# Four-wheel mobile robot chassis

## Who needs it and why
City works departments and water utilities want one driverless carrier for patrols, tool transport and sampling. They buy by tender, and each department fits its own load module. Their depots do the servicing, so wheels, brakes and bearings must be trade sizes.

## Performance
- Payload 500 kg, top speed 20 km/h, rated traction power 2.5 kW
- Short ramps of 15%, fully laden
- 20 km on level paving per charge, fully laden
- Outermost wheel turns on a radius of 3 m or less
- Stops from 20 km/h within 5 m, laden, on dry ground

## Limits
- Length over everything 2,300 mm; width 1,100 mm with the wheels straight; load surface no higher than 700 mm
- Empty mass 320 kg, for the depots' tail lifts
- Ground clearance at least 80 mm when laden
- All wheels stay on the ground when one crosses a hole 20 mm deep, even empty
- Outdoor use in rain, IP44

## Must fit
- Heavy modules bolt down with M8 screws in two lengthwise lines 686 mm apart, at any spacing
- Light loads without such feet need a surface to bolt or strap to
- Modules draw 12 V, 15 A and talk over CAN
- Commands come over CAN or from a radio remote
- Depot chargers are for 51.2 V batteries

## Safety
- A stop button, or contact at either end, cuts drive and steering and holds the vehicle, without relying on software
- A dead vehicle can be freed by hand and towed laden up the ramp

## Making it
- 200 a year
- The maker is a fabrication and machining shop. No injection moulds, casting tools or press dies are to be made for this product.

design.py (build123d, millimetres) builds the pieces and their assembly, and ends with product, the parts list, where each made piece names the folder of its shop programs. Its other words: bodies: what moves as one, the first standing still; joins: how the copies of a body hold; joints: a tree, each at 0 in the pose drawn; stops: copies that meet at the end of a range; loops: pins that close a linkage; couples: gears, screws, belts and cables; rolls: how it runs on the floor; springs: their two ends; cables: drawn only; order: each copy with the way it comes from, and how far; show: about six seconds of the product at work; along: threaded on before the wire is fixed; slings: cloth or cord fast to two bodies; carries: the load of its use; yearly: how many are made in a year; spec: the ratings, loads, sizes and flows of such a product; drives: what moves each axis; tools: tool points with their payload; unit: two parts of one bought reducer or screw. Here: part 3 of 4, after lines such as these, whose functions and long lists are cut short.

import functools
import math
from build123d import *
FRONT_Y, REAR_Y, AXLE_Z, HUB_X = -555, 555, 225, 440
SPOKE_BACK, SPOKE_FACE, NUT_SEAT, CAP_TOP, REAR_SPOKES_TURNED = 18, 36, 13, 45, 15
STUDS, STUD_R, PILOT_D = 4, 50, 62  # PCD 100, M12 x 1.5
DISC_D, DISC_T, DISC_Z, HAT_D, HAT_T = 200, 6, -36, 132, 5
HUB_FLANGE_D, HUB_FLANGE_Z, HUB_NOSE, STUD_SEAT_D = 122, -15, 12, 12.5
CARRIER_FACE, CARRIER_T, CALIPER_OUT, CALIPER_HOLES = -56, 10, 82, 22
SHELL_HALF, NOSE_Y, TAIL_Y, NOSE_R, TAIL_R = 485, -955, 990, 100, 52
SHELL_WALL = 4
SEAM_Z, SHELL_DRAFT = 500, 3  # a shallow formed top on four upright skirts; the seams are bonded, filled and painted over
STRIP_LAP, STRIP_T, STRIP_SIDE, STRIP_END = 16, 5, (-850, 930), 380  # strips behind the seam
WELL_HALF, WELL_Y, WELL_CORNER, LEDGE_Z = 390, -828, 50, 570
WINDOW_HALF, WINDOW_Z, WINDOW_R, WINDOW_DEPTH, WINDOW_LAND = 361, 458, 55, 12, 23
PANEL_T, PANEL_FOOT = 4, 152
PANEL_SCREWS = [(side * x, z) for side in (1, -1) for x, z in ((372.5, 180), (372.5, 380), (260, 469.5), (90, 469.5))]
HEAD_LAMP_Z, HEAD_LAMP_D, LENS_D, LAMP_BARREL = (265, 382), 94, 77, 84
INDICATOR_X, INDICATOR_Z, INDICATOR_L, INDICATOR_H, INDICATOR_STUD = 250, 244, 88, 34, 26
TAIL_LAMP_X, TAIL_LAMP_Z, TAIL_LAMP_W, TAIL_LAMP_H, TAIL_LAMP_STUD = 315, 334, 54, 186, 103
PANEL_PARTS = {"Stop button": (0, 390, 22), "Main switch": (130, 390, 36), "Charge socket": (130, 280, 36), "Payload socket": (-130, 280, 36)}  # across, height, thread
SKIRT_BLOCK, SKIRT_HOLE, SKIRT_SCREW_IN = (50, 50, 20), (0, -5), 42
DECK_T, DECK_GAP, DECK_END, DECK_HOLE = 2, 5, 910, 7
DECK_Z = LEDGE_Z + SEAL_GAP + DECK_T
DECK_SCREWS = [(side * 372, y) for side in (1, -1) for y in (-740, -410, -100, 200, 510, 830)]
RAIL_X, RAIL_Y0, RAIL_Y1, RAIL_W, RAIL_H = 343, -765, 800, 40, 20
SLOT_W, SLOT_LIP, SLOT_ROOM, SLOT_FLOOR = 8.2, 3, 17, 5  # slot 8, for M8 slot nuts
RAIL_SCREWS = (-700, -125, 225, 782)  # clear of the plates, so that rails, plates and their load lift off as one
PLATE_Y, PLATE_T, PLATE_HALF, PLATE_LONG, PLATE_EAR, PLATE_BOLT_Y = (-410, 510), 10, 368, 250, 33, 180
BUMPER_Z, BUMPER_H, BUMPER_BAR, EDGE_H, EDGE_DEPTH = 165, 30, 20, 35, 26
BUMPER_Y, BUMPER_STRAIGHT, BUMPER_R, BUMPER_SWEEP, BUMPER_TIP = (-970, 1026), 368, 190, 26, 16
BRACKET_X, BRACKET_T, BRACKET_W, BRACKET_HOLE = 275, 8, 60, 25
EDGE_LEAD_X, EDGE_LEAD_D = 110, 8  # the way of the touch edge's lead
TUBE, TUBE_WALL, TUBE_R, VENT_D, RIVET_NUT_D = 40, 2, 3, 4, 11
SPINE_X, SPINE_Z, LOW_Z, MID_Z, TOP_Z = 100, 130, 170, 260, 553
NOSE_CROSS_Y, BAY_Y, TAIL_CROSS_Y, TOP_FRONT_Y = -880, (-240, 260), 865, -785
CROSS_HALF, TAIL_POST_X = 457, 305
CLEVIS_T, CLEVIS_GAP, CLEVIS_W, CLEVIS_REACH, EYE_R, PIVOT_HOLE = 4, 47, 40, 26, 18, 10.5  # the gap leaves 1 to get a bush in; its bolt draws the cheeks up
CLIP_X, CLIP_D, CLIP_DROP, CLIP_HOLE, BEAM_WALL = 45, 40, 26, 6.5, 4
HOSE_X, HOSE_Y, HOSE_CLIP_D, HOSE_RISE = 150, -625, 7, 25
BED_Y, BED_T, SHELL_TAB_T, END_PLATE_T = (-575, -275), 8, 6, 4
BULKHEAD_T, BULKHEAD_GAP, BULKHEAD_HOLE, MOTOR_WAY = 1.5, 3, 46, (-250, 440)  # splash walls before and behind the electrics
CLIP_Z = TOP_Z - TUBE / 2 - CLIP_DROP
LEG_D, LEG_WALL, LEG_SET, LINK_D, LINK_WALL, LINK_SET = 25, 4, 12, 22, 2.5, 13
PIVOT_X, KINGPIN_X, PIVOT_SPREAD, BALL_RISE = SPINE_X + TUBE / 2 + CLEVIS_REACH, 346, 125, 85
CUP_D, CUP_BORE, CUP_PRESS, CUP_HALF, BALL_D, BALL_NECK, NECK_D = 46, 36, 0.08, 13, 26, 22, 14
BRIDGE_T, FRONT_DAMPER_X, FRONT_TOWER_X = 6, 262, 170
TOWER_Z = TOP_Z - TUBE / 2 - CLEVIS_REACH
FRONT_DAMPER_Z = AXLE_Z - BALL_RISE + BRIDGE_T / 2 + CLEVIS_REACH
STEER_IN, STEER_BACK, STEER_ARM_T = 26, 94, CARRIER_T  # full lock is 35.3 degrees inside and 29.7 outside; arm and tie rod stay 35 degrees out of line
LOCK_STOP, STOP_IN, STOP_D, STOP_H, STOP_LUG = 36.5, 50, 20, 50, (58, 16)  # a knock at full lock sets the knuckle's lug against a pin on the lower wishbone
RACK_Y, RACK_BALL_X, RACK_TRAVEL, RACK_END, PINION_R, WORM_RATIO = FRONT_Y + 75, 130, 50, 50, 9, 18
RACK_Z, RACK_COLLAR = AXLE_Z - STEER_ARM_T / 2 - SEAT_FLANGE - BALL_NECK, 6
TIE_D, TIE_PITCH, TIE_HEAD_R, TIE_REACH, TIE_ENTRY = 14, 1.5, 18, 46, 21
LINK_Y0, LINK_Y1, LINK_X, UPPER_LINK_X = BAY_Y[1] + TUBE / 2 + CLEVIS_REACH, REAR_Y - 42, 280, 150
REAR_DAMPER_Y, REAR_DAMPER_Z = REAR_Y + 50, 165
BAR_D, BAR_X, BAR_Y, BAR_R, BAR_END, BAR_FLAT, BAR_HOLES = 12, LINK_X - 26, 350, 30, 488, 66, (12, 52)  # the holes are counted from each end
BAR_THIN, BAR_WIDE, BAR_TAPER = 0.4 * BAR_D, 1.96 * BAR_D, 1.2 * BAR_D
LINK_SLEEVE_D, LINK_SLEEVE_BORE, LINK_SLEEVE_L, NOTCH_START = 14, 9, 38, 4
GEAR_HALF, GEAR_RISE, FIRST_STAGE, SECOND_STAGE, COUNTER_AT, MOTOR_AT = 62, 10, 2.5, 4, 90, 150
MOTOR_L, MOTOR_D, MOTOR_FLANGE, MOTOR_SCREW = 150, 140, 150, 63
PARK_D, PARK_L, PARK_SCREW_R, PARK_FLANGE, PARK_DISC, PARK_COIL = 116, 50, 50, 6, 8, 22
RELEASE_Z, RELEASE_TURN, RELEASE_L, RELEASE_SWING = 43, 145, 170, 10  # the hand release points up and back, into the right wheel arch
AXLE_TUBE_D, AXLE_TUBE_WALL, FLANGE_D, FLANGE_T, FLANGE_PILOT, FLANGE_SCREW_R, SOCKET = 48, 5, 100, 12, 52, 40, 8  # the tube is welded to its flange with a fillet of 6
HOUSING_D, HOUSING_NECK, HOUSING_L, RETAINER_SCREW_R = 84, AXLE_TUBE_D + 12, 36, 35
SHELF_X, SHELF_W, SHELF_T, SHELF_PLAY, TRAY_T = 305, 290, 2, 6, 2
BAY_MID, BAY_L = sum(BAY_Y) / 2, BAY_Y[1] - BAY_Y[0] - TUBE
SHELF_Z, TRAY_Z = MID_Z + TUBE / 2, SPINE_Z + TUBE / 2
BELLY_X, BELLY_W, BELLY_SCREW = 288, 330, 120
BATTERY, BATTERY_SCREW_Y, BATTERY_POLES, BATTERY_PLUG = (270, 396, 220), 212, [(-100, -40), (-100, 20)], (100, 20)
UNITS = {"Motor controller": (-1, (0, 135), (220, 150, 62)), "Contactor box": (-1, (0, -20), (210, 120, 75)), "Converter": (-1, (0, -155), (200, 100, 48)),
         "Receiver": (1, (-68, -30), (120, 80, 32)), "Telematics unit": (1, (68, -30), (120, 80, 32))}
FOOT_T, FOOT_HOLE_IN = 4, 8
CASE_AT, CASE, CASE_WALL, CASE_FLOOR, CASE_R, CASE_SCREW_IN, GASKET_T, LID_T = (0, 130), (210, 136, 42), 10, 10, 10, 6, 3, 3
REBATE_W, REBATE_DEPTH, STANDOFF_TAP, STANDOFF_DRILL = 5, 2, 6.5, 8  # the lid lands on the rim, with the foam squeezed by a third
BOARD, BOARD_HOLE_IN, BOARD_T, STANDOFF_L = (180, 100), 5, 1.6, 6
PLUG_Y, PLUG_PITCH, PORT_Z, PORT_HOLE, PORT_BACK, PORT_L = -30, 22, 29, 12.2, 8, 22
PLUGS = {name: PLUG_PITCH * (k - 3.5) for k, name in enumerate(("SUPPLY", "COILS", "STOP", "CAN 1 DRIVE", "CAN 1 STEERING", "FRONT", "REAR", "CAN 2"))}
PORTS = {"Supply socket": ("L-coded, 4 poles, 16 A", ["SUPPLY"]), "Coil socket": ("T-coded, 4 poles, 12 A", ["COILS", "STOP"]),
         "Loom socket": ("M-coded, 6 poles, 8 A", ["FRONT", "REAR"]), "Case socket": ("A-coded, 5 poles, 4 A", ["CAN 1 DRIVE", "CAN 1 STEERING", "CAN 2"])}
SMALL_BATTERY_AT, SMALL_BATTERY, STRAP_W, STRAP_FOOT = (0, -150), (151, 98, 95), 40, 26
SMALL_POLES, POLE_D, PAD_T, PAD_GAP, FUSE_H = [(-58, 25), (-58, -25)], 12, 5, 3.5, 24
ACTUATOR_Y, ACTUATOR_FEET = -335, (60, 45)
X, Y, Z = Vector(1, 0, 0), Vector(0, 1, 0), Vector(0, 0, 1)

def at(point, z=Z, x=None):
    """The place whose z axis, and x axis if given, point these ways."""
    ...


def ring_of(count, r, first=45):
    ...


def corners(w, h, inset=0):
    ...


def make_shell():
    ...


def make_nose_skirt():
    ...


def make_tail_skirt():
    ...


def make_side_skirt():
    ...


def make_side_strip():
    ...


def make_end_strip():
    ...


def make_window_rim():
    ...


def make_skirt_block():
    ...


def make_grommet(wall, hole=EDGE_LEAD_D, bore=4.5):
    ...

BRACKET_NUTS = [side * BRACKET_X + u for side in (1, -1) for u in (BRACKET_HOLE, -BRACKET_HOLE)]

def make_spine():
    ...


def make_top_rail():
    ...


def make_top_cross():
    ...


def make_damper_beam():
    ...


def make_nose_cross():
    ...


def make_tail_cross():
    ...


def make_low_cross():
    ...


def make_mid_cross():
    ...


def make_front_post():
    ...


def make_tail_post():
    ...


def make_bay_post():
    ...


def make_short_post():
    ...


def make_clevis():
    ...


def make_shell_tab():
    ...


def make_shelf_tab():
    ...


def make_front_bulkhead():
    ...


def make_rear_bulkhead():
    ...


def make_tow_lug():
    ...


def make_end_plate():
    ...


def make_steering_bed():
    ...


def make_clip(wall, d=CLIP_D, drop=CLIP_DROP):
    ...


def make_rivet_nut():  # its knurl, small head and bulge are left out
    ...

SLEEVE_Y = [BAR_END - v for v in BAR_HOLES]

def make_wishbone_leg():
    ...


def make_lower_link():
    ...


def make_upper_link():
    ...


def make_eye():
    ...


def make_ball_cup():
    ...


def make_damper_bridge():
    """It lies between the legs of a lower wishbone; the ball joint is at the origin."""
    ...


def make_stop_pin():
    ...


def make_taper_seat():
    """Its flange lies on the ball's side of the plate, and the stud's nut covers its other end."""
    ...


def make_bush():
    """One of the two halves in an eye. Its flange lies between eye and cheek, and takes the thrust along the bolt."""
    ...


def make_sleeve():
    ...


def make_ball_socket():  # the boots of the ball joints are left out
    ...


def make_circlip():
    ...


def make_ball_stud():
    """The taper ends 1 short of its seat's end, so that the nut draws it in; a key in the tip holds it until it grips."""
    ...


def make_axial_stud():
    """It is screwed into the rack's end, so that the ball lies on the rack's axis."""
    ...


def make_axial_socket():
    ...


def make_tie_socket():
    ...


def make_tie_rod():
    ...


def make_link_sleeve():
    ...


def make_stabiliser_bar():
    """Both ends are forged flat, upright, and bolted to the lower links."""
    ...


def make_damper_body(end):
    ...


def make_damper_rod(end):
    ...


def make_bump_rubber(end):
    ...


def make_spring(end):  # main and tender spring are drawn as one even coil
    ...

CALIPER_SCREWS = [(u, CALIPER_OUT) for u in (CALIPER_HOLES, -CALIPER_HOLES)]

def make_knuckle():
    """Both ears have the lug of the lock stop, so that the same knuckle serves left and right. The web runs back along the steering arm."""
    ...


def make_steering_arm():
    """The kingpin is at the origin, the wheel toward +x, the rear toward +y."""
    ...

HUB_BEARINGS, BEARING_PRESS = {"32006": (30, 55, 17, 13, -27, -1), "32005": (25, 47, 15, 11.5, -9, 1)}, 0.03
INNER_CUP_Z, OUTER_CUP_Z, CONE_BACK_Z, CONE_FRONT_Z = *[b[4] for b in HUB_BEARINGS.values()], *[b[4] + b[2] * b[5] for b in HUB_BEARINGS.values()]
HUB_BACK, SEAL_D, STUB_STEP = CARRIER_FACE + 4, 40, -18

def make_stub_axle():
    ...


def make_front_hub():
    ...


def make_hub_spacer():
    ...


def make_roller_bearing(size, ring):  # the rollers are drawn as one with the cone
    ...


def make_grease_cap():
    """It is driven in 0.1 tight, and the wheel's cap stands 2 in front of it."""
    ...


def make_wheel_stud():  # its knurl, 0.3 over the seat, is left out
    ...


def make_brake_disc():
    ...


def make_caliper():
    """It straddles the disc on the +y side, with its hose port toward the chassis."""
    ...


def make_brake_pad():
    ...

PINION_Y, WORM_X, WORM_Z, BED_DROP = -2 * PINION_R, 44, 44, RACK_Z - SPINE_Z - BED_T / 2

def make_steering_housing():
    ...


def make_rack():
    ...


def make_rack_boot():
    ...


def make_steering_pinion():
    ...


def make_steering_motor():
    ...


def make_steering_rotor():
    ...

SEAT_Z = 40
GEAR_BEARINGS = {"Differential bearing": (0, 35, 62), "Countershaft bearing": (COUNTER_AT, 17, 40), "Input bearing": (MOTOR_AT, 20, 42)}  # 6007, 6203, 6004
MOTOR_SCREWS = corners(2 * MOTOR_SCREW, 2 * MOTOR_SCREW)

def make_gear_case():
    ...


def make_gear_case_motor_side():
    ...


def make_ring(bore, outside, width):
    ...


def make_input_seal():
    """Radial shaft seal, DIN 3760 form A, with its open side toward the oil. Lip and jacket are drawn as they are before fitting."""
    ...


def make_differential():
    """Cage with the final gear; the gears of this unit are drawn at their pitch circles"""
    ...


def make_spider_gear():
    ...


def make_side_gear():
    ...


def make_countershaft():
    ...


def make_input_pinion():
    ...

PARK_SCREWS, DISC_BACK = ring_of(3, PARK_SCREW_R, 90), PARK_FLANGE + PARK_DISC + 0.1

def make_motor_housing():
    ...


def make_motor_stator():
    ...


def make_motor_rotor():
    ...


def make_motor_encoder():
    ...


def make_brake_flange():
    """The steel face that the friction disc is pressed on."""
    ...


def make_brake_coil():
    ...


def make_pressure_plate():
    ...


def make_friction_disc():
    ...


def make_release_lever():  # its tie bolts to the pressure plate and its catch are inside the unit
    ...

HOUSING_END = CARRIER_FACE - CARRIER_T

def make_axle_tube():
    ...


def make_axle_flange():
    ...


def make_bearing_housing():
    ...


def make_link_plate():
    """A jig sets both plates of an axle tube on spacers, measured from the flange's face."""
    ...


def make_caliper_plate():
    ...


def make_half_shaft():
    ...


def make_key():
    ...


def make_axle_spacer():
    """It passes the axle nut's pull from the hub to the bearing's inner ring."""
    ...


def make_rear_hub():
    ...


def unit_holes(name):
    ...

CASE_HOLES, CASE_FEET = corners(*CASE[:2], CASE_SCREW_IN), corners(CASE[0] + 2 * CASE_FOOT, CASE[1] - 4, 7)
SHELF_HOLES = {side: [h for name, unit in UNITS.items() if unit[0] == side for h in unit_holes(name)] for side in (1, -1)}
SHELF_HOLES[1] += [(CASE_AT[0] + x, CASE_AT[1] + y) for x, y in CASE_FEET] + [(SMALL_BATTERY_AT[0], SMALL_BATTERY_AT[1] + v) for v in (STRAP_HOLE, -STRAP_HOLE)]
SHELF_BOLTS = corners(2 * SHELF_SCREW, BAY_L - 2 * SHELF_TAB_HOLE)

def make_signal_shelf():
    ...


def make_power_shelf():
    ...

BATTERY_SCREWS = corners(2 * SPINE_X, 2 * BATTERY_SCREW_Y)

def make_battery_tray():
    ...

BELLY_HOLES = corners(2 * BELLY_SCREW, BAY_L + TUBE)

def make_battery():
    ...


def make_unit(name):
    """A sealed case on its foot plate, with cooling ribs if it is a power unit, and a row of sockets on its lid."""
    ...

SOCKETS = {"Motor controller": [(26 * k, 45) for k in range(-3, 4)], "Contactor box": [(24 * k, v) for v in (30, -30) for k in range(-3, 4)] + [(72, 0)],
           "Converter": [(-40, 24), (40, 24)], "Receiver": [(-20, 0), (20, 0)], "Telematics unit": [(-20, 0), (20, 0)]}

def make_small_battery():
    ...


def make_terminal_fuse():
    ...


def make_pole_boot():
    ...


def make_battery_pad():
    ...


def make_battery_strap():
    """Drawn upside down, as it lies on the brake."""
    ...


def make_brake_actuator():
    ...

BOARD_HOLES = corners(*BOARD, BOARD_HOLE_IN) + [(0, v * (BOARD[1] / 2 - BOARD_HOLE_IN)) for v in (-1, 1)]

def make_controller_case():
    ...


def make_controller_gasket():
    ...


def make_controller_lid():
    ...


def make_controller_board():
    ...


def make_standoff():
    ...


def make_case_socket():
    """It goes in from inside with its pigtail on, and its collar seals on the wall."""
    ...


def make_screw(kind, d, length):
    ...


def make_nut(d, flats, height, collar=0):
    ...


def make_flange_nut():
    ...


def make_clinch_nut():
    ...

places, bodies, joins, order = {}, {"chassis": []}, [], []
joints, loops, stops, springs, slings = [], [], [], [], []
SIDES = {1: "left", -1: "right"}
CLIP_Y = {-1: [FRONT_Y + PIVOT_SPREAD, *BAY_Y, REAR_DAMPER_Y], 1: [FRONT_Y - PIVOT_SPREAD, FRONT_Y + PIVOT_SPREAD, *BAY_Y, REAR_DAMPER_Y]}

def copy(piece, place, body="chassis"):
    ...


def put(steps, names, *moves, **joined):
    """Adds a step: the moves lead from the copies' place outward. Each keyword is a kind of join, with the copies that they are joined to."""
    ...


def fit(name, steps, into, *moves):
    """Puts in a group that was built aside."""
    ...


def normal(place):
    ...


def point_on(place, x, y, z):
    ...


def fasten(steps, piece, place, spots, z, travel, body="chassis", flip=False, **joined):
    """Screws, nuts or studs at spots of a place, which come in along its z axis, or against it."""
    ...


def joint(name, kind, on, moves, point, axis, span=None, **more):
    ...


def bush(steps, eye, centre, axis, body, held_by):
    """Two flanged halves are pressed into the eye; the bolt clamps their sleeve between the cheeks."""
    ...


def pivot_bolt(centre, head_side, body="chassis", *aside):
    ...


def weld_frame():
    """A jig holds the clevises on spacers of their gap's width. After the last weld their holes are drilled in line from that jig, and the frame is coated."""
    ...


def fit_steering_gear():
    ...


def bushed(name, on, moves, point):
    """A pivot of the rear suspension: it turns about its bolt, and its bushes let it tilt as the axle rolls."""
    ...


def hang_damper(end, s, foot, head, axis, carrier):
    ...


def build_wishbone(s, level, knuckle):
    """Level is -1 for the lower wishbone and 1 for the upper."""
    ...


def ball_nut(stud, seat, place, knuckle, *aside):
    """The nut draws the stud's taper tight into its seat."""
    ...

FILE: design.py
def fit_brake(steps, s, y, hub, wheel, carrier):
    place = at((s * HUB_X, y, AXLE_Z), s * X, s * Z)
    put(steps, copy("Brake disc", hub, wheel), s * 80 * X)
    put(steps, [copy("Caliper", place, carrier), *[copy("Brake pad", place * Pos(0, 0, z), carrier) for z in (DISC_Z - 7, DISC_Z + DISC_T + 0.2)]], -70 * Y)
    fasten(steps, "Screw M8", place, CALIPER_SCREWS, CARRIER_FACE - CARRIER_T, 24, carrier, flip=True)


def press_studs(steps, hub_name, hub, wheel):
    put(steps, [copy("Wheel stud", hub * Pos(x, y, 0), wheel) for x, y in ring_of(STUDS, STUD_R)], normal(hub) * -70, press=hub_name)


def hub_place(s, y):
    return at((s * HUB_X, y, AXLE_Z), s * X, s * Y) * Rot(0, 0, s * REAR_SPOKES_TURNED * (y > 0))


def fit_tie_rod(s, outer, knuckle):
    """Its length is nearly the wishbones', so that toe changes by only 0.1 degrees over the bump travel."""
    tie, steps, inner = f"{SIDES[s]} tie rod", [], Vector(s * RACK_BALL_X, RACK_Y, RACK_Z)
    way = (outer - inner).normalized()
    put(steps, copy("Tie rod", at((inner + outer) / 2, way, Z), tie))
    for centre, inward, holder, hand, socket, stud in ((inner, way, "rack", "", at(inner, -way, Z), at(inner, -s * X, Z)), (outer, -way, knuckle, " LH", *[at(outer, Z, -way)] * 2)):
        put(steps, copy("Thin nut M14" + hand, at(centre + TIE_REACH * inward, inward, Z), tie), -32 * inward)
        put(steps, [copy("Tie rod end" + hand, socket, tie), copy("Tie rod stud" + hand, stud, holder)], -25 * inward)
    fit(tie, steps, order, s * 400 * X)
    joint(tie, "ball", "rack", tie, inner, Z, {"tilt": [-15, 15], "lean": [-15, 15], "turn": [-15, 15]})
    loops.append({"between": [tie, knuckle], "type": "ball", "at": list(outer)})


def build_front_corner(s):
    side, out = SIDES[s], s * X
    knuckle, wheel = f"{side} knuckle", f"front {side} wheel"
    hub, foot = hub_place(s, FRONT_Y), Vector(s * FRONT_DAMPER_X, FRONT_Y, FRONT_DAMPER_Z)
    tie_ball = Vector(s * (KINGPIN_X - STEER_IN), FRONT_Y + STEER_BACK, RACK_Z)
    hang_damper("Front", s, foot, Vector(s * FRONT_TOWER_X, FRONT_Y, TOWER_Z), Y, f"{side} lower wishbone")
    lower, ball = build_wishbone(s, -1, knuckle)
    pivot_bolt(foot, Y, lower)  # its head faces the tie rod end, which comes near at full lock
    fit_tie_rod(s, tie_ball, knuckle)
    steps = []
    web = put(steps, copy("Knuckle", at((s * (HUB_X + CARRIER_FACE), FRONT_Y, AXLE_Z), -out, -s * Z), knuckle))
    put(steps, copy("Stub axle", hub, knuckle), 20 * out, weld=web)
    arm = put(steps, copy("Steering arm", at((s * KINGPIN_X, FRONT_Y, AXLE_Z - s * STEER_ARM_T / 2), s * Z, out), knuckle), -70 * out, weld=web)
    spots = [at(centre + BALL_NECK * way, way, Y) for centre, way in ((ball, Z), (tie_ball, Z), (ball + 2 * BALL_RISE * Z, -Z))]
    low, tie, high = ((put(steps, copy("Taper seat", spot, knuckle), -15 * normal(spot), press=plate), spot) for spot, plate in zip(spots, (web, arm, web)))
    fit(knuckle, steps, order, 37 * Z, 200 * out)
    ball_nut("Ball stud", *low, knuckle, -250 * Y)
    ball_nut("Tie rod stud LH", *tie, knuckle)
    upper, top_ball = build_wishbone(s, 1, knuckle)
    ball_nut("Ball stud", *high, knuckle, -250 * Y)
    joint(f"{side} kingpin", "ball", lower, knuckle, ball, s * Z, {"tilt": [-12, 12], "lean": [-12, 12], "turn": [-31, LOCK_STOP]})
    loops.append({"between": [upper, knuckle], "type": "ball", "at": list(top_ball)})
    stops.append({"joint": f"{side} kingpin.turn", "at": LOCK_STOP, "between": [web, f"Stop pin-{len(places['Stop pin'])}"]})

    steps = []
    shell = put(steps, copy("Front hub", hub, wheel))
    press_studs(steps, shell, hub, wheel)
    for size, (*_, z, way) in HUB_BEARINGS.items():
        seat = hub * at(z * Z, way * Z)
        rings = put(steps, [copy(f"Bearing {size} outer", seat, wheel), copy(f"Bearing {size} inner", seat, knuckle)], 30 * way * out)
        joins.append([rings[0], shell, "press"])
        if way < 0:
            put(steps, copy("Hub seal", hub * Pos(0, 0, HUB_BACK), wheel), -12 * out, press=shell)
            put(steps, copy("Hub spacer", hub, knuckle), 45 * out)
    fit(f"{side} front hub", steps, order, 100 * out)
    fasten(order, "Hub washer", hub, [(0, 0)], CONE_FRONT_Z, 35, knuckle)
    fasten(order, "Stub nut", hub, [(0, 0)], CONE_FRONT_Z + 3, 32, knuckle)
    put(order, copy("Grease cap", hub, wheel), 36 * out, press=shell)
    fit_brake(order, s, FRONT_Y, hub, wheel, knuckle)
    joint(wheel, "hinge", knuckle, wheel, hub.position, X)


def hang_rear_links():
    """Four links let the axle rise and roll; the bar twists between the lower two."""
    steps = []
    bar = put(steps, copy("Stabiliser bar", Pos(0, 0, LOW_Z), "left lower link"))
    springs.append({"copy": bar, **{end: [f"{SIDES[s]} lower link", [s * BAR_X, BAR_END, LOW_Z]] for end, s in (("from", 1), ("to", -1))}})
    for s, side in SIDES.items():
        seats = [at((s * (BAR_X + BAR_THIN / 2), y, LOW_Z), s * X, Z) for y in SLEEVE_Y]
        for piece, x, z, shift in (("Lower link", LINK_X, LOW_Z, 0), ("Upper link", UPPER_LINK_X, MID_Z, s * LINK_SET)):
            body, parts, front, rear = f"{side} {piece.lower()}", [], Vector(s * x, LINK_Y0, z), Vector(s * LINK_X, LINK_Y1, z)
            link = put(parts, copy(piece, at(front - shift * X, s * Z, rear - front + 2 * shift * X), body))
            eyes = [put(parts, copy("Eye", at(centre, X), body), way * 40 * Y, weld=link) for centre, way in ((front, -1), (rear, 1))]
            if z == LOW_Z:
                put(parts, [copy("Link sleeve", seat, body) for seat in seats], -s * 50 * X, weld=link)
            for eye, centre, holder in zip(eyes, (front, rear), ("chassis", "axle")):
                bush(parts, eye, centre, s * X * (1 if centre is rear else -1), body, holder)
            if z == LOW_Z:
                fit(body, parts, steps, s * 60 * X)
                for seat in seats:
                    fasten(steps, "Bar bolt", seat, [(0, 0)], -BAR_THIN, 60, body, flip=True)
                    fasten(steps, "Lock nut M8", seat, [(0, 0)], LINK_SLEEVE_L, 15, body)
            else:
                fit(body, parts, order, 40 * Y, -300 * Z)
                pivot_bolt(front, -s * X)
            bushed(body, "chassis", body, front)
            if body == "left lower link":
                bushed("axle pivot", body, "axle", rear)
            else:
                loops.append({"between": [body, "axle"], "type": "ball", "at": list(rear)})
    fit("lower links", steps, order, -200 * Z)
    for s in SIDES:
        pivot_bolt(Vector(s * LINK_X, LINK_Y0, LOW_Z), s * X)


GEAR_LINE = Y.rotate(Axis.X, GEAR_RISE)
GEARBOX_PLACE = at((0, REAR_Y, AXLE_Z), X, GEAR_LINE)
MOTOR_PLACE = GEARBOX_PLACE * at((MOTOR_AT, 0, -GEAR_HALF), -Z, -X)

def build_rear_axle():
    steps, gear, motor = [], GEARBOX_PLACE, MOTOR_PLACE
    parts = [copy("Gear case", gear, "axle"), copy("Gear case motor side", gear, "axle"), copy("Differential", gear, "differential"), copy("Countershaft", gear * Pos(COUNTER_AT, 0, 0), "countershaft"), copy("Input pinion", gear * Pos(MOTOR_AT, 0, 0), "motor rotor")]
    for s, side in SIDES.items():
        parts += [copy(name, gear * at((x, 0, s * SEAT_Z), s * Z), "axle") for name, (x, bore, outside) in GEAR_BEARINGS.items()]
        parts += [copy("Shaft seal", gear * at((0, 0, s * (SEAT_Z + 12.5)), s * Z), "axle"), copy("Spider gear", gear * at((0, 0, 0), s * Y), "differential")]
        parts.append(copy("Side gear", hub_place(s, REAR_Y) * Pos(0, 0, -HUB_X), f"rear {side} wheel"))
    put(steps, [*parts, copy("Input seal", gear * at((MOTOR_AT, 0, -SEAT_Z - 12.5), -Z), "axle")])
    parts = [copy(name, motor * Pos(0, 0, z), "axle") for name, z in (("Motor housing", 0), ("Motor stator", 0), ("Motor bearing", 0), ("Motor bearing", MOTOR_L - 16), ("Motor encoder", MOTOR_L - 22))]
    put(steps, [*parts, copy("Motor rotor", motor, "motor rotor")], -40 * X)
    fasten(steps, "Screw M8", motor, MOTOR_SCREWS, 10, 25, "axle")
    tail = motor * Pos(0, 0, MOTOR_L)
    lever = tail * Pos(0, 0, RELEASE_Z) * Rot(0, 0, RELEASE_TURN)
    parts = [copy(name, tail, "axle") for name in ("Brake coil", "Brake flange", "Pressure plate")] + [copy("Brake seal", tail * Pos(0, 0, 2), "axle"), copy("Friction disc", tail, "motor rotor"), copy("Release lever", lever, "release lever")]
    put(steps, parts, -36 * X)
    fasten(steps, "Brake screw", tail, PARK_SCREWS, PARK_L, 65, "axle")
    joint("brake release", "hinge", "axle", "release lever", lever.position, -lever.y_axis.direction, [0, RELEASE_SWING], holds_by=["Brake coil-1", "Release lever-1"])
    for s, side in SIDES.items():
        out, wheel, hub, parts = s * X, f"rear {side} wheel", hub_place(s, REAR_Y), []
        fixed, face = at(hub.position, out, s * Z), at((s * GEAR_HALF, REAR_Y, AXLE_Z), out, Z)
        tube = put(parts, copy("Axle tube", fixed, "axle"))
        for x in (s * LINK_X - CLEVIS_GAP / 2 - CLEVIS_T, s * LINK_X + CLEVIS_GAP / 2)[::s]:
            put(parts, copy("Link plate", at((x, REAR_Y, AXLE_Z), X, Y), "axle"), 80 * out, weld=tube)
        put(parts, copy("Axle flange", face, "axle"), -20 * out, weld=tube)
        put(parts, copy("Bearing housing", fixed, "axle"), 20 * out, weld=tube)
        fit(f"{side} axle tube", parts, steps, 300 * out)
        for up, along in ring_of(4, FLANGE_SCREW_R):
            put(steps, copy("Screw M8x25", face * Pos(up, along, FLANGE_T), "axle"), 28 * out, (100 if up > 0 else -100) * Z)
        parts, seat = [], hub * Pos(0, 0, HOUSING_END - 15)
        shaft = put(parts, copy("Half shaft", hub, wheel))
        rings = put(parts, [copy("Bearing 6205 outer", seat, "axle"), copy("Bearing 6205 inner", seat, wheel)], 125 * out)
        joins.append([rings[1], shaft, "press"])
        fit(f"{side} half shaft", parts, steps, 370 * out)
        put(steps, copy("Caliper plate", fixed * Pos(0, 0, HOUSING_END), "axle"), 110 * out)
        fasten(steps, "Screw M8x25", fixed, ring_of(4, RETAINER_SCREW_R), CARRIER_FACE, 28, "axle")
        put(steps, copy("Axle spacer", hub, wheel), 110 * out)
        put(steps, copy("Key", hub, wheel), hub.x_axis.direction * 50)
        parts = []
        press_studs(parts, put(parts, copy("Rear hub", hub, wheel)), hub, wheel)
        fit(f"{side} rear hub", parts, steps, 110 * out)
        fasten(steps, "Axle washer", hub, [(0, 0)], HUB_NOSE, 30, wheel)
        fasten(steps, "Axle nut", hub, [(0, 0)], HUB_NOSE + 6, 30, wheel)
        fit_brake(steps, s, REAR_Y, hub, wheel, "axle")
        joint(wheel, "hinge", "axle", wheel, hub.position, X)
        hang_damper("Rear", s, Vector(s * LINK_X, REAR_DAMPER_Y, REAR_DAMPER_Z), Vector(s * LINK_X, REAR_DAMPER_Y, TOWER_Z), X, "axle")
    fit("rear axle", steps, order, -330 * Z)
    for s in SIDES:
        for y, z in ((LINK_Y1, LOW_Z), (LINK_Y1, MID_Z), (REAR_DAMPER_Y, REAR_DAMPER_Z)):
            pivot_bolt(Vector(s * LINK_X, y, z), -s * X, "axle", *[-60 * Y] * (z == MID_Z))
    for name, moves, x in (("differential", "differential", 0), ("countershaft", "countershaft", COUNTER_AT), ("traction motor", "motor rotor", MOTOR_AT)):
        joint(name, "hinge", "axle", moves, gear.position + x * GEAR_LINE, X)


SHELVES = {s: Pos(s * SHELF_X, BAY_MID, SHELF_Z) for s in SIDES}
CASE_PLACE, BATTERY_PLACE = SHELVES[1] * Pos(*CASE_AT), Pos(0, BAY_MID, TRAY_Z + TRAY_T)


def fit_electrics():
    put(order, copy("Battery tray", Pos(0, BAY_MID, TRAY_Z)), 440 * Z)
    put(order, copy("Battery", BATTERY_PLACE), 440 * Z)
    fasten(order, "Screw M8", BATTERY_PLACE, BATTERY_SCREWS, FOOT_T, 25)
    for s, top in SHELVES.items():
        steps = []
        sheet = put(steps, copy("Signal shelf" if s > 0 else "Power shelf", top * Rot(0, 180, 0)))
        fasten(steps, "Clinch nut", top, SHELF_HOLES[s], -SHELF_T, 40, flip=True, press=sheet)
        for name, (side, spot, size) in UNITS.items():
            if side == s:
                put(steps, copy(name, top * Pos(*spot)), 30 * Z)
                fasten(steps, "Screw M5", top, unit_holes(name), FOOT_T, 16)
        if s > 0:
            put(steps, copy("Auxiliary battery", top * Pos(*SMALL_BATTERY_AT)), 30 * Z)
            fasten(steps, "Pole boot", top * Pos(*SMALL_BATTERY_AT), SMALL_POLES[1:], SMALL_BATTERY[2], 15, press="Auxiliary battery-1")
            put(steps, copy("Battery pad", top * Pos(*SMALL_BATTERY_AT, SMALL_BATTERY[2])), 10 * Z, glue="Auxiliary battery-1")
            put(steps, copy("Battery strap", top * Pos(*SMALL_BATTERY_AT, SMALL_BATTERY[2] + PAD_GAP + TRAY_T) * Rot(0, 180, 0)), 110 * Z)
            fasten(steps, "Terminal fuse", top * Pos(*SMALL_BATTERY_AT), SMALL_POLES[:1], SMALL_BATTERY[2] + 8, 15)
            fasten(steps, "Screw M5", top, SHELF_HOLES[s][-2:], TRAY_T, 16)
            parts = []
            put(parts, copy("Controller case", CASE_PLACE))
            wall, ports = CASE_PLACE * at((0, 0, 0), -Y, Z), [(PORT_Z, -x) for x in PLUGS.values()]
            for piece, (rating, plugs) in PORTS.items():
                fasten(parts, piece, wall, [(PORT_Z, -PLUGS[plug]) for plug in plugs], CASE[1] / 2 - CASE_WALL, -PORT_L - 2)
            fasten(parts, "Socket nut", wall, ports, CASE[1] / 2, 14)
            fasten(parts, "Standoff", CASE_PLACE, BOARD_HOLES, CASE_FLOOR, 45)
            put(parts, copy("Controller board", CASE_PLACE * Pos(0, 0, CASE_FLOOR + STANDOFF_L)), Z + 3 * Y, 40 * Z)
            fasten(parts, "Screw M3", CASE_PLACE, BOARD_HOLES, CASE_FLOOR + STANDOFF_L + BOARD_T, 35)
            put(parts, copy("Controller gasket", CASE_PLACE * Pos(0, 0, CASE[2] - REBATE_DEPTH)), 10 * Z)
            put(parts, copy("Controller lid", CASE_PLACE * Pos(0, 0, CASE[2])), 10 * Z)
            fasten(parts, "Lid screw", CASE_PLACE, CASE_HOLES, CASE[2] + LID_T, 16)
            fit("vehicle controller", parts, steps, 60 * Z)
            fasten(steps, "Screw M5", CASE_PLACE, CASE_FEET, FOOT_T, 50)
        fit(f"{SIDES[s]} shelf", steps, order, 26 * Z, s * 330 * X)
        fasten(order, "Bolt M8", top, SHELF_BOLTS, 0, 25)


# The inner faces of the nose and the tail: y runs up the wall, z outward.
ENDS = {v: at((0, y - v * SHELL_WALL, 0), v * Y, -v * X) for v, y in ((-1, NOSE_Y), (1, TAIL_Y))}
PANELS = {v: end * Pos(0, 0, -WINDOW_DEPTH) for v, end in ENDS.items()}


def fit_lamp(steps, parts, place, travel):
    """A lamp is bought with its lens bonded on."""
    joins.append([*put(steps, [copy(name, place) for name in parts], travel * normal(place)), "glue"])


def fit_shell():
    steps = []
    shell = put(steps, copy("Shell", Location()))
    sides = {s: put(steps, copy("Side skirt", at((s * (SHELL_HALF - SHELL_WALL / 2) - SHELL_WALL / 2, 0, 0), X, Y)), -30 * Z, glue=shell) for s in SIDES}
    ends = {v: put(steps, copy(piece, at((0, y, 0), -v * Y, v * X)), -30 * Z, glue=[shell, *sides.values()]) for v, y, piece in ((-1, NOSE_Y, "Nose skirt"), (1, TAIL_Y, "Tail skirt"))}
    for s in SIDES:
        put(steps, copy("Side strip", at((s * (SHELL_HALF - SHELL_WALL), sum(STRIP_SIDE) / 2, SEAM_Z), s * Y, -s * X)), -s * 20 * X, glue=[shell, sides[s], *ends.values()])
        put(steps, copy("End strip", at(ENDS[s].position + SEAM_Z * Z, -s * X, -s * Y)), -s * 20 * Y, glue=[shell, ends[s]])
    blocks = [at((s * (CROSS_HALF + END_PLATE_T), y + v * SKIRT_SCREW_IN, LOW_Z + 5), s * X, s * Y) for s in SIDES for y, v in zip(BAY_Y, (1, -1))]
    for block in blocks:
        put(steps, copy("Skirt block", block), normal(block) * -30, glue=sides[round(normal(block).X)])
    for v, face in PANELS.items():
        out, parts = normal(face), []
        put(steps, copy("Window rim", face), -30 * out, glue=ends[v])
        panel = put(parts, copy("Front panel" if v < 0 else "Rear panel", face * Pos(0, 0, -PANEL_T)))
        if v < 0:
            for z in HEAD_LAMP_Z:
                fit_lamp(parts, ("Head lamp", "Head lamp lens"), face * Pos(0, z, 0), 75)
            fasten(parts, "Lamp nut", face, [(0, z) for z in HEAD_LAMP_Z], -PANEL_T, 70, flip=True)
        for s in SIDES:
            if v < 0:
                fit_lamp(parts, ("Indicator", "Indicator lens"), face * Pos(s * INDICATOR_X, INDICATOR_Z, 0), 25)
                put(parts, copy("Trim strip" if s > 0 else "Right trim strip", face), 10 * out, glue=panel)
                studs = [(s * INDICATOR_X + u, INDICATOR_Z) for u in (INDICATOR_STUD, -INDICATOR_STUD)]
            else:
                fit_lamp(parts, ("Tail lamp", "Tail indicator"), face * Pos(s * TAIL_LAMP_X, TAIL_LAMP_Z, 0) * Rot(0, 0, 90 - 90 * s), 45)
                studs = [(s * TAIL_LAMP_X, TAIL_LAMP_Z + u) for u in (TAIL_LAMP_STUD, -TAIL_LAMP_STUD)]
            fasten(parts, "Lock nut M5", face, studs, -PANEL_T, 40, flip=True)
        put(parts, copy("Panel grommet", face * Pos(EDGE_LEAD_X, BUMPER_Z, 0)), 15 * out, snap=panel)
        for name, (x, z, d) in PANEL_PARTS.items() if v > 0 else ():
            put(parts, copy(name, face * Pos(x, z, 0)), 55 * out)
            fasten(parts, f"Panel nut M{d}", face, [(x, z)], -PANEL_T, 50, flip=True)
        fit("front panel" if v < 0 else "rear panel", parts, steps, -60 * out, -400 * Z)
        fasten(steps, "Tapping screw", face, PANEL_SCREWS, -PANEL_T, 18, flip=True)
    fit("shell", steps, order, 480 * Z)
    for block in blocks:
        fasten(order, "Skirt screw", block, [SKIRT_HOLE], -END_PLATE_T, 24, flip=True)
    for s in SIDES:
        belly = Pos(s * BELLY_X, BAY_MID, LOW_Z - TUBE / 2 - TRAY_T)
        put(order, copy("Belly plate", belly), -60 * Z)
        fasten(order, "Bolt M8", belly, BELLY_HOLES, 0, 25, flip=True)


def fit_deck():
    fasten(order, "Deck spacer", Location(), DECK_SCREWS, LEDGE_Z - SHELL_WALL, 40)
    put(order, copy("Deck seal", Pos(0, 0, LEDGE_Z)), 40 * Z, glue="Shell-1")
    put(order, copy("Deck", Pos(0, 0, DECK_Z - DECK_T)), 40 * Z)
    fasten(order, "Deck screw", Location(), DECK_SCREWS, DECK_Z, 40)
    put(order, [copy("Rail", at((s * RAIL_X, RAIL_Y0, DECK_Z), Y, -X)) for s in SIDES], 40 * Z)
    fasten(order, "Rail screw", Location(), [(s * RAIL_X, y) for s in SIDES for y in RAIL_SCREWS], DECK_Z + SLOT_FLOOR, 45)
    bolts = corners(2 * RAIL_X, 2 * PLATE_BOLT_Y)
    for x, y in sorted((x, centre + y) for centre in PLATE_Y for x, y in bolts):
        put(order, copy("Slot nut", Pos(x, y, DECK_Z + RAIL_H - SLOT_LIP)), (DECK_END + 100 - y) * Y)
    for y in PLATE_Y:
        put(order, copy("Payload plate", Pos(0, y, DECK_Z + RAIL_H)), 30 * Z)
        fasten(order, "Plate screw", Pos(0, y, DECK_Z + RAIL_H), bolts, PLATE_T, 25)


BUMPERS = {v: at((0, y, BUMPER_Z), Z, -v * X) for v, y in zip((-1, 1), BUMPER_Y)}


def fit_bumpers():
    for (v, place), cross, piece in zip(BUMPERS.items(), (NOSE_CROSS_Y, TAIL_CROSS_Y), ("Front bracket", "Rear bracket")):
        steps = []
        carrier = put(steps, copy("Bumper carrier", place))
        put(steps, [copy(piece, at((s * BRACKET_X, cross, LOW_Z - TUBE / 2 - BRACKET_T), Z, -v * X)) for s in SIDES], -20 * Z, weld=carrier)
        put(steps, copy("Grommet", place * at((EDGE_LEAD_X, BUMPER_BAR / 2, 0), Y)), -v * 12 * Y, snap=carrier)
        put(steps, copy("Touch edge", place), v * 70 * Y, glue=carrier)
        for s in SIDES:
            tip = place * Pos(s * BUMPER_STRAIGHT, BUMPER_R, 0) * Rot(0, 0, s * BUMPER_SWEEP) * at((s * BUMPER_TIP, -BUMPER_R, 0), s * X, Y)
            put(steps, copy("Bumper plug", tip), 15 * normal(tip), press=carrier)
        fit("front bumper" if v < 0 else "rear bumper", steps, order, v * 200 * Y)
        fasten(order, "Bolt M8", Pos(0, cross, LOW_Z), [(x, 0) for x in BRACKET_NUTS], -TUBE / 2 - BRACKET_T, 25, flip=True)


def fit_wheels():
    for end, y in (("front", FRONT_Y), ("rear", REAR_Y)):
        for s, side in SIDES.items():
            hub, body = hub_place(s, y), f"{end} {side} wheel"
            put(order, [copy(name, hub, body) for name in ("Wheel", "Tyre", "Wheel cap")], s * 160 * X)
            fasten(order, "Wheel nut", hub, ring_of(STUDS, STUD_R), NUT_SEAT, 40, body)


def lay_out():
    weld_frame()
    fit_steering_gear()
    for s in SIDES:
        build_front_corner(s)
    hang_rear_links()
    build_rear_axle()
    fit_electrics()
    fit_shell()
    fit_deck()
    fit_bumpers()
    fit_wheels()


lay_out()


def copies(name, piece):
    return [place * piece for place in places[name]]


# Supply rails
#   51.2 V, 115 A peak: battery with its own fuse, main switch, 150 A fuse and contactor in the distribution box, motor controller, three phases of 25 mm2 to the motor.
#   51.2 V, 30 A: charge socket to the distribution box; 51.2 V, 13 A: distribution box to the converter.
#   13.8 V, 44 A from the converter and 100 A with the auxiliary battery (100 A fuse on its pole, 16 mm2), to the fuses of the distribution box. From there:
#   steering (32 A rated, 48 A peak; 60 A fuse, 70 A relay, 10 mm2), brake actuator (17 A; 25 A fuse), payload socket (15 A) and vehicle controller (7 A; 10 A fuse).
#   On the board, logic (1 A), coils (5 A), front lamps (3 A), rear lamps (2 A) and the radios (1 A) have a fuse each.
#   A relay in the box drops this rail when the main switch is off. Both rails are extra-low voltage and have their own return: the frame carries no current.
# Drivers and inputs
#   Traction motor and its encoder: motor controller. Steering motor and its encoder: the steering gear's own driver.
#   CAN 1: motor controller, battery, board, brake actuator, steering; the units at its ends terminate it. CAN 2: from the board to the receiver, the telematics unit and the payload socket.
#   Parking brake (2.5 A), the coils of contactor and steering relay, head lamps, tail lamps and indicators: switches on the controller board.
#   Touch edges: by the front and the rear loom to two analogue inputs, and to comparators that hold the board's stop relay.
#   The stop button has its own cable; one contact breaks the feed of all three coils and the other their return. The stop relay lies in the same feed.
#   So button or touch edge cuts traction and steering and closes the parking brake, without the program; brake actuator, lamps and controller stay alive.
cables = []
POWER, SIGNAL, HOSE = "orange rubber", "black rubber", "dark grey rubber"


def cable(d, finish, *stations):
    """Stations are (point, direction), or (point, direction, body) where the cable is not on the chassis."""
    cables.append({"d": d, "finish": finish, "through": [[(*body, "chassis")[0], list(Vector(point)), list(Vector(way).normalized())] for point, way, *body in stations]})


def socket(name, k):
    side, spot, size = UNITS[name]
    return point_on(SHELVES[side] * Pos(*spot), *SOCKETS[name][k], size[2] + 12)


def loom(side, slot, start, end):
    """The stations in the clips and grommets between two places along the vehicle; each cable has its own slot of the six in a clip."""
    u, v = ring_of(6, CLIP_D / 2 - 7, 0)[slot]
    ys = sorted((y for y in (*CLIP_Y[side], BAY_Y[0] - TUBE, BAY_Y[1] + TUBE) if min(start, end) <= y <= max(start, end)), reverse=start > end)
    return [((side * CLIP_X + u, y, CLIP_Z + v), Y if end > start else -Y) for y in ys]


def to_axle(slot):
    """The stations in the rear bulkhead's grommet for the five cables to the motor and its brake."""
    u, v = ring_of(5, CLIP_D / 2 - 7, 180)[slot]
    return [((MOTOR_WAY[0] + u, y, MOTOR_WAY[1] + v), Y) for y in (BAY_Y[1] + 5, BAY_Y[1] + TUBE)]


def behind(end, x, z, depth):
    return point_on(PANELS[end], x, z, -depth)


def lay_power_cables():
    top, box = BATTERY[2] + 14, "Contactor box"
    switch = [behind(1, PANEL_PARTS["Main switch"][0] + u, PANEL_PARTS["Main switch"][1], 48) for u in (-5.5, 5.5)]
    cable(10, POWER, (point_on(BATTERY_PLACE, *BATTERY_POLES[1], top), Z), ((-85, 120, 490), Y + Z / 3), *loom(-1, 0, 200, 700), ((-70, 810, 430), (-0.5, 1, -0.6)), (switch[0], Y))
    cable(10, POWER, (switch[1], -Y), ((-92, 810, 425), (0.5, -1, 0.6)), *loom(-1, 3, 700, 200), ((-170, 90, 480), (-1, -1, -0.3)), (socket(box, 5), -Z))
    cable(10, POWER, (point_on(BATTERY_PLACE, *BATTERY_POLES[0], top), Z), ((-170, -35, 445), -X), (socket(box, 13), -Z))
    for k in (0, 1):
        cable(10, POWER, (socket(box, k), Z), ((socket(box, k) + socket("Motor controller", k)) / 2 + 75 * Z, Y), (socket("Motor controller", k), -Z))
    into = -MOTOR_PLACE.y_axis.direction
    for k, d, z in ((2, 10, 120), (3, 10, 100), (4, 10, 80), (5, 6, 62)):
        start, end = socket("Motor controller", k), point_on(MOTOR_PLACE, 0, MOTOR_D / 2 + 21, z)
        cable(d, POWER if d > 6 else SIGNAL, (start, Z), *to_axle(k - 2), ((end.X - 25, 470, 395), (0.3, 1, 0)), (end - 70 * into - 45 * Y, Y, "axle"), (end, into, "axle"))
    x, z = PANEL_PARTS["Charge socket"][:2]
    cable(9, POWER, (behind(1, x, z, 48), -Y), ((-105, 835, 360), (0.3, -0.6, 1)), *loom(-1, 4, 700, 200), ((-190, 110, 460), (-1, -0.8, -0.1)), (socket(box, 4), -Z))
    cable(8, POWER, (socket(box, 7), Z), ((-358, -82, 400), -Y), (socket("Converter", 0), -Z))
    cable(9, SIGNAL, (socket("Converter", 1), Z), ((-310, -82, 402), (-1, 1, 0)), (socket(box, 8), -Z))
    for spot, rise, k, finish in zip(SMALL_POLES, (FUSE_H, 0), (10, 9), ("red rubber", SIGNAL)):
        pole = point_on(SHELVES[1] * Pos(*SMALL_BATTERY_AT), *spot, SMALL_BATTERY[2] + 8 + rise)
        cable(7, finish, (pole, Z), (pole + 25 * Z, Z), ((120, pole.Y, 470), -X), ((-220, pole.Y + 30, 470), -X), (socket(box, k), -Z))
    cable(11, SIGNAL, (socket(box, 11), Z), ((-200, -70, 500), X - Y / 2), *loom(-1, 4, -200, -450), ((10, -560, 420), (0.5, -1, -1)), (STEERING_PLUG - 5 * X, -Z))
    cable(7, SIGNAL, (socket(box, 12), Z), ((-170, -80, 490), X - Y / 2), *loom(-1, 5, -200, -300), ((-15, -325, 420), -Z), (ACTUATOR_PLUG - 7 * X, -Z))


def lay_signal_cables():
    port = lambda name, out: point_on(CASE_PLACE, PLUGS[name], CASE_WALL - CASE[1] / 2 - out, PORT_Z)
    leave = lambda name: [(port(name, PORT_L), -Y), (port(name, PORT_L + 24) + 30 * Z, Z)]
    for name, x in PLUGS.items():
        cable(3, SIGNAL, (port(name, -PORT_BACK), Y), (point_on(CASE_PLACE, x, PLUG_Y, CASE_FLOOR + STANDOFF_L + BOARD_T + 8), Y))
    bms = point_on(BATTERY_PLACE, *BATTERY_PLUG, BATTERY[2] + 12)
    cable(6, SIGNAL, *leave("CAN 1 DRIVE"), ((190, 30, 425), -X), (bms + 6 * X, -Z))
    cable(5, SIGNAL, (bms - 6 * X, Z), ((0, 80, 420), (-1, 0.5, 0)), ((-170, 170, 410), (-1, 0.3, 0)), (socket("Motor controller", 6), -Z))
    cable(6, SIGNAL, *leave("SUPPLY"), ((160, 5, 440), -X), ((-150, 5, 425), -X), (socket("Contactor box", 6), -Z))
    cable(6, SIGNAL, *leave("COILS"), ((170, -5, 452), -X), ((-150, -8, 435), -X), (socket("Contactor box", 14), -Z))
    cable(6, SIGNAL, *leave("CAN 1 STEERING"), ((200, -50, 490), (-1, -1, 0.2)), *loom(1, 4, -200, -300), ((20, -330, 420), -Z), (ACTUATOR_PLUG, -Z))
    cable(5, SIGNAL, (ACTUATOR_PLUG + 7 * X, Z), ((25, -400, 360), -Y), ((45, -570, 350), -Y), (STEERING_PLUG + 5 * X, -Z))
    cable(6, SIGNAL, *leave("CAN 2"), ((300, 10, 392), (-1, -0.5, 0)), (socket("Receiver", 0), -Z))
    cable(4, SIGNAL, (socket("Receiver", 1), Z), ((SHELF_X, -20, 370), X), (socket("Telematics unit", 0), -Z))
    x, z = PANEL_PARTS["Payload socket"][:2]
    cable(5, SIGNAL, (socket("Telematics unit", 1), Z), ((260, 110, 475), (-1, 0.8, 0.2)), *loom(1, 5, 200, 700), ((118, 835, 360), (0.3, 0.6, -1)), (behind(1, x - 7, z, 48), Y))
    cable(7, SIGNAL, (socket("Contactor box", 3), Z), ((-120, 70, 510), (1, 0.5, 0)), *loom(1, 4, 200, 700), ((100, 835, 360), (0.3, 0.6, -1)), (behind(1, x + 7, z, 48), Y))
    lamp = [behind(-1, 0, z, 67) for z in HEAD_LAMP_Z]
    cable(6, SIGNAL, *leave("FRONT"), ((220, -50, 505), (-1, -1, 0.1)), *loom(1, 0, -200, -700), ((25, -780, 430), (-0.3, -1, -1)), (lamp[1] + 4 * Z, -Y))
    cable(4, SIGNAL, (lamp[1] - 4 * Z, Y), ((lamp[0] + lamp[1]) / 2 + 35 * Y, -Z), (lamp[0] + 4 * Z, -Y))
    for s in SIDES:
        cable(4, SIGNAL, (lamp[0] + s * 6 * X, Y), ((s * 120, -850, 250), s * X), (behind(-1, s * INDICATOR_X, INDICATOR_Z, 16), -Y))
    cable(6, SIGNAL, *leave("STOP"), ((170, 110, 500), (-1, 1, 0.2)), *loom(1, 2, 200, 700), ((15, 820, 440), (-0.2, 1, -0.8)), (behind(1, *PANEL_PARTS["Stop button"][:2], 48), Y))
    tail = {s: behind(1, -s * (TAIL_LAMP_X + 8), TAIL_LAMP_Z, 38) for s in SIDES}
    cable(6, SIGNAL, *leave("REAR"), ((230, 100, 500), (-1, 1, 0.2)), *loom(1, 0, 200, 700), ((150, 850, 440), (1, 0.8, -0.8)), ((270, 905, 350), (1, 0.1, -0.3)), (tail[1] + 4 * Z, Y))
    cable(4, SIGNAL, (tail[1] - 4 * Z, -Y), *[((x, 905, TAIL_LAMP_Z - 4), -X) for x in (280, -280)], (tail[-1], Y))
    for (v, place), plug, via in zip(BUMPERS.items(), (lamp[0] - 4 * Z, tail[-1] - 5 * Z), (((55, -845, 225), (-1, 0.2, 0.6)), ((-270, 908, 290), (-1, 0, 0.8)))):
        start, wall = point_on(place, EDGE_LEAD_X, -BUMPER_BAR / 2, 0), behind(v, EDGE_LEAD_X, BUMPER_Z, PANEL_T + 2)
        cable(4, SIGNAL, (start, -v * Y), (wall, -v * Y), (wall + (0, -v * 20, 30), Z), via, (plug, v * Y))
    coil, into = point_on(MOTOR_PLACE, 0, PARK_D / 2, MOTOR_L + PARK_COIL + 10), -MOTOR_PLACE.y_axis.direction
    cable(5, SIGNAL, (socket("Contactor box", 2), Z), ((-290, 130, 460), (0.2, 1, 0)), *to_axle(4), ((-205, 470, 470), Y), ((-205, 635, 430), (0, 1, -0.5)), (coil - 45 * into, into, "axle"), (coil, into, "axle"))


def lay_brake_lines():
    """From its clip each front hose runs 390 in a loop; full lock at full bump asks for 350."""
    for s, side in SIDES.items():
        port, knuckle = lambda y: Vector(s * (HUB_X + CARRIER_FACE - 8), y - 108, AXLE_Z), f"{side} knuckle"
        cable(6, HOSE, ((s * 35, ACTUATOR_Y - 15, 168), s * X), ((s * 68, ACTUATOR_Y - 55, 163), -Y), ((s * 70, RACK_Y, 156), -Y), ((s * 68, -585, 162), -Y), ((s * SPINE_X, HOSE_Y, SPINE_Z + TUBE / 2 + HOSE_RISE), s * X),
              ((s * 150, -665, 205), (s * 0.2, -1, 0.5)), ((s * 195, -740, 240), s * X), (port(FRONT_Y) - s * 75 * X, s * X, knuckle), (port(FRONT_Y), s * X, knuckle))
        cable(6, HOSE, ((s * 35, ACTUATOR_Y + 15, 168), s * X), ((s * 115, ACTUATOR_Y + 18, 170), s * X), *[((s * HOSE_X, y, LOW_Z + TUBE / 2 + HOSE_RISE), Y) for y in (BAY_Y[0] - 25, BAY_Y[1] + 40)], ((s * 165, 425, 215), (s * 0.6, 1, 0)), (port(REAR_Y) - s * 120 * X, s * X, "axle"), (port(REAR_Y), s * X, "axle"))


STEERING_PLUG, ACTUATOR_PLUG = Vector(WORM_X, RACK_Y + PINION_Y - 125, RACK_Z + WORM_Z + 50), Vector(0, ACTUATOR_Y, SPINE_Z + BED_T / 2 + 142)
lay_power_cables()
lay_signal_cables()
lay_brake_lines()


if __name__ == "__main__":
    assembly = Compound(children=[
        *copies("Steering bed", make_steering_bed()),  # Steering bed
        *copies("Spine", make_spine()),  # Spine
        *copies("Nose cross", make_nose_cross()),  # Nose cross
        *copies("Low cross", make_low_cross()),  # Low cross
        *copies("Short post", make_short_post()),  # Short post
        *copies("Mid cross", make_mid_cross()),  # Mid cross
        *copies("Bay post", make_bay_post()),  # Bay post
        *copies("End plate", make_end_plate()),  # End plate
        *copies("Front post", make_front_post()),  # Front post
        *copies("Clevis", make_clevis()),  # Clevis
        *copies("Top cross", make_top_cross()),  # Top cross
        *copies("Top rail", make_top_rail()),  # Top rail
        *copies("Front bulkhead", make_front_bulkhead()),  # Front bulkhead
        *copies("Rear bulkhead", make_rear_bulkhead()),  # Rear bulkhead
        *copies("Shelf tab", make_shelf_tab()),  # Shelf tab
        *copies("Damper beam", make_damper_beam()),  # Damper beam
        *copies("Tail post", make_tail_post()),  # Tail post
        *copies("Tail cross", make_tail_cross()),  # Tail cross
        *copies("Tow lug", make_tow_lug()),  # Tow lug
        *copies("Shell tab", make_shell_tab()),  # Shell tab
        *copies("Rivet nut", make_rivet_nut()),  # Rivet nut
        *copies("Loom grommet", make_grommet(BULKHEAD_T, BULKHEAD_HOLE, CLIP_D)),  # Loom grommet
        *copies("Loom clip", make_clip(TUBE_WALL)),  # Loom clip
        *copies("Beam clip", make_clip(BEAM_WALL)),  # Beam clip
        *copies("Hose clip", make_clip(TUBE_WALL, HOSE_CLIP_D, HOSE_RISE)),  # Hose clip
        *copies("Steering housing", make_steering_housing()),  # Steering housing
        *copies("Rack", make_rack()),  # Rack
        *copies("Steering pinion", make_steering_pinion()),  # Steering pinion
        *copies("Steering motor", make_steering_motor()),  # Steering motor
        *copies("Steering rotor", make_steering_rotor()),  # Steering rotor
        *copies("Rack boot", make_rack_boot()),  # Rack boot
        *copies("Brake actuator", make_brake_actuator()),  # Brake actuator
        *copies("Bolt M8", make_screw("ISO4017", 8, 20)),  # Bolt M8
        *copies("Front damper body", make_damper_body("Front")),  # Front damper body
        *copies("Front spring", make_spring("Front")),  # Front spring
        *copies("Front damper rod", make_damper_rod("Front")),  # Front damper rod
        *copies("Front bump rubber", make_bump_rubber("Front")),  # Front bump rubber
        *copies("Bush", make_bush()),  # Bush
        *copies("Bush sleeve", make_sleeve()),  # Bush sleeve
        *copies("Pivot bolt", make_screw("ISO4017", 10, 70)),  # Pivot bolt
        *copies("Lock nut M10", make_nut(10, 16, 8.4, 3)),  # Lock nut M10
        *copies("Ball cup", make_ball_cup()),  # Ball cup
        *copies("Wishbone leg", make_wishbone_leg()),  # Wishbone leg
        *copies("Eye", make_eye()),  # Eye
        *copies("Damper bridge", make_damper_bridge()),  # Damper bridge
        *copies("Stop pin", make_stop_pin()),  # Stop pin
        *copies("Ball socket", make_ball_socket()),  # Ball socket
        *copies("Ball stud", make_ball_stud()),  # Ball stud
        *copies("Circlip", make_circlip()),  # Circlip
        *copies("Knuckle", make_knuckle()),  # Knuckle
        *copies("Stub axle", make_stub_axle()),  # Stub axle
        *copies("Steering arm", make_steering_arm()),  # Steering arm
        *copies("Taper seat", make_taper_seat()),  # Taper seat
        *copies("Lock nut M12", make_flange_nut()),  # Lock nut M12
        *copies("Tie rod", make_tie_rod()),  # Tie rod
        *copies("Thin nut M14", make_nut(TIE_D, 21, 7)),  # Thin nut M14
        *copies("Tie rod end", make_axial_socket()),  # Tie rod end
        *copies("Tie rod stud", make_axial_stud()),  # Tie rod stud
        *copies("Thin nut M14 LH", make_nut(TIE_D, 21, 7)),  # Thin nut M14 LH
        *copies("Tie rod end LH", make_tie_socket()),  # Tie rod end LH
        *copies("Tie rod stud LH", make_ball_stud()),  # Tie rod stud LH
        *copies("Front hub", make_front_hub()),  # Front hub
        *copies("Wheel stud", make_wheel_stud()),  # Wheel stud
        *copies("Bearing 6205 outer", make_ring(34, 52, 15)),  # Bearing 6205 outer
        *copies("Bearing 6205 inner", make_ring(25, 33.6, 15)),  # Bearing 6205 inner
        *copies("Hub spacer", make_hub_spacer()),  # Hub spacer
        *copies("Bearing 32006 outer", make_roller_bearing("32006", "outer")),  # Bearing 32006 outer
        *copies("Bearing 32006 inner", make_roller_bearing("32006", "inner")),  # Bearing 32006 inner
        *copies("Bearing 32005 outer", make_roller_bearing("32005", "outer")),  # Bearing 32005 outer
        *copies("Bearing 32005 inner", make_roller_bearing("32005", "inner")),  # Bearing 32005 inner

        *copies("Hub seal", make_ring(SEAL_D, 55, 7)),  # Hub seal
        *copies("Hub washer", make_ring(21, 37, 3)),  # Hub washer
        *copies("Stub nut", make_nut(20, 30, 18, 6)),  # Stub nut
        *copies("Grease cap", make_grease_cap()),  # Grease cap
        *copies("Axle nut", make_nut(16, 24, 14.8, 4.8)),  # Axle nut
        *copies("Brake disc", make_brake_disc()),  # Brake disc
        *copies("Caliper", make_caliper()),  # Caliper
        *copies("Brake pad", make_brake_pad()),  # Brake pad
        *copies("Screw M8", make_screw("ISO4762", 8, 20)),  # Screw M8
        *copies("Stabiliser bar", make_stabiliser_bar()),  # Stabiliser bar
        *copies("Lower link", make_lower_link()),  # Lower link
        *copies("Link sleeve", make_link_sleeve()),  # Link sleeve
        *copies("Bar bolt", make_screw("ISO4017", 8, 55)),  # Bar bolt
        *copies("Lock nut M8", make_nut(8, 13, 6.8, 2.4)),  # Lock nut M8
        *copies("Upper link", make_upper_link()),  # Upper link
        *copies("Gear case", make_gear_case()),  # Gear case
        *copies("Gear case motor side", make_gear_case_motor_side()),  # Gear case motor side
        *copies("Differential", make_differential()),  # Differential
        *copies("Countershaft", make_countershaft()),  # Countershaft
        *copies("Input pinion", make_input_pinion()),  # Input pinion
        *copies("Differential bearing", make_ring(*GEAR_BEARINGS["Differential bearing"][1:], 12)),  # Differential bearing
        *copies("Countershaft bearing", make_ring(*GEAR_BEARINGS["Countershaft bearing"][1:], 12)),  # Countershaft bearing
        *copies("Input bearing", make_ring(*GEAR_BEARINGS["Input bearing"][1:], 12)),  # Input bearing
        *copies("Shaft seal", make_ring(25, 40, 6)),  # Shaft seal
        *copies("Input seal", make_input_seal()),  # Input seal
        *copies("Spider gear", make_spider_gear()),  # Spider gear
        *copies("Side gear", make_side_gear()),  # Side gear
        *copies("Motor housing", make_motor_housing()),  # Motor housing
        *copies("Motor stator", make_motor_stator()),  # Motor stator
        *copies("Motor bearing", make_ring(20, 47, 14)),  # Motor bearing
        *copies("Motor encoder", make_motor_encoder()),  # Motor encoder
        *copies("Motor rotor", make_motor_rotor()),  # Motor rotor
        *copies("Brake coil", make_brake_coil()),  # Brake coil
        *copies("Brake flange", make_brake_flange()),  # Brake flange
        *copies("Brake seal", make_ring(PARK_D, PARK_D + 3, PARK_COIL + 2)),  # Brake seal
        *copies("Release lever", make_release_lever()),  # Release lever
        *copies("Pressure plate", make_pressure_plate()),  # Pressure plate
        *copies("Friction disc", make_friction_disc()),  # Friction disc
        *copies("Brake screw", make_screw("ISO4762", 6, 60)),  # Brake screw
        *copies("Axle tube", make_axle_tube()),  # Axle tube
        *copies("Link plate", make_link_plate()),  # Link plate
        *copies("Axle flange", make_axle_flange()),  # Axle flange
        *copies("Bearing housing", make_bearing_housing()),  # Bearing housing
        *copies("Screw M8x25", make_screw("ISO4762", 8, 25)),  # Screw M8x25
        *copies("Half shaft", make_half_shaft()),  # Half shaft
        *copies("Caliper plate", make_caliper_plate()),  # Caliper plate
        *copies("Axle spacer", make_axle_spacer()),  # Axle spacer
        *copies("Key", make_key()),  # Key
        *copies("Rear hub", make_rear_hub()),  # Rear hub
        *copies("Axle washer", make_ring(17, 45, 6)),  # Axle washer
        *copies("Rear damper body", make_damper_body("Rear")),  # Rear damper body
        *copies("Rear spring", make_spring("Rear")),  # Rear spring
        *copies("Rear damper rod", make_damper_rod("Rear")),  # Rear damper rod
        *copies("Rear bump rubber", make_bump_rubber("Rear")),  # Rear bump rubber
        *copies("Battery tray", make_battery_tray()),  # Battery tray
        *copies("Battery", make_battery()),  # Battery
        *copies("Signal shelf", make_signal_shelf()),  # Signal shelf
        *copies("Clinch nut", make_clinch_nut()),  # Clinch nut
        *copies("Receiver", make_unit("Receiver")),  # Receiver
        *copies("Screw M5", make_screw("ISO4762", 5, 10)),  # Screw M5
        *copies("Telematics unit", make_unit("Telematics unit")),  # Telematics unit
        *copies("Auxiliary battery", make_small_battery()),  # Auxiliary battery
        *copies("Pole boot", make_pole_boot()),  # Pole boot
        *copies("Battery pad", make_battery_pad()),  # Battery pad
        *copies("Battery strap", make_battery_strap()),  # Battery strap
        *copies("Terminal fuse", make_terminal_fuse()),  # Terminal fuse
        *copies("Controller case", make_controller_case()),  # Controller case
        *copies("Standoff", make_standoff()),  # Standoff
        *copies("Controller board", make_controller_board()),  # Controller board
        *copies("Screw M3", make_screw("ISO7045", 3, 6)),  # Screw M3
        *copies("Supply socket", make_case_socket()),  # Supply socket
        *copies("Coil socket", make_case_socket()),  # Coil socket
        *copies("Loom socket", make_case_socket()),  # Loom socket
        *copies("Case socket", make_case_socket()),  # Case socket
        *copies("Socket nut", make_nut(12, 15, 3)),  # Socket nut
        *copies("Controller gasket", make_controller_gasket()),  # Controller gasket
        *copies("Controller lid", make_controller_lid()),  # Controller lid
        *copies("Lid screw", make_screw("ISO4762", 5, 12)),  # Lid screw
        *copies("Power shelf", make_power_shelf()),  # Power shelf
        *copies("Motor controller", make_unit("Motor controller")),  # Motor controller
        *copies("Contactor box", make_unit("Contactor box")),  # Contactor box
        *copies("Converter", make_unit("Converter")),  # Converter
        *copies("Shell", make_shell()),  # Shell
        *copies("Side skirt", make_side_skirt()),  # Side skirt
        *copies("Nose skirt", make_nose_skirt()),  # Nose skirt
        *copies("Tail skirt", make_tail_skirt()),  # Tail skirt
        *copies("Side strip", make_side_strip()),  # Side strip
        *copies("End strip", make_end_strip()),  # End strip
        *copies("Skirt block", make_skirt_block()),  # Skirt block
        *copies("Window rim", make_window_rim()),  # Window rim
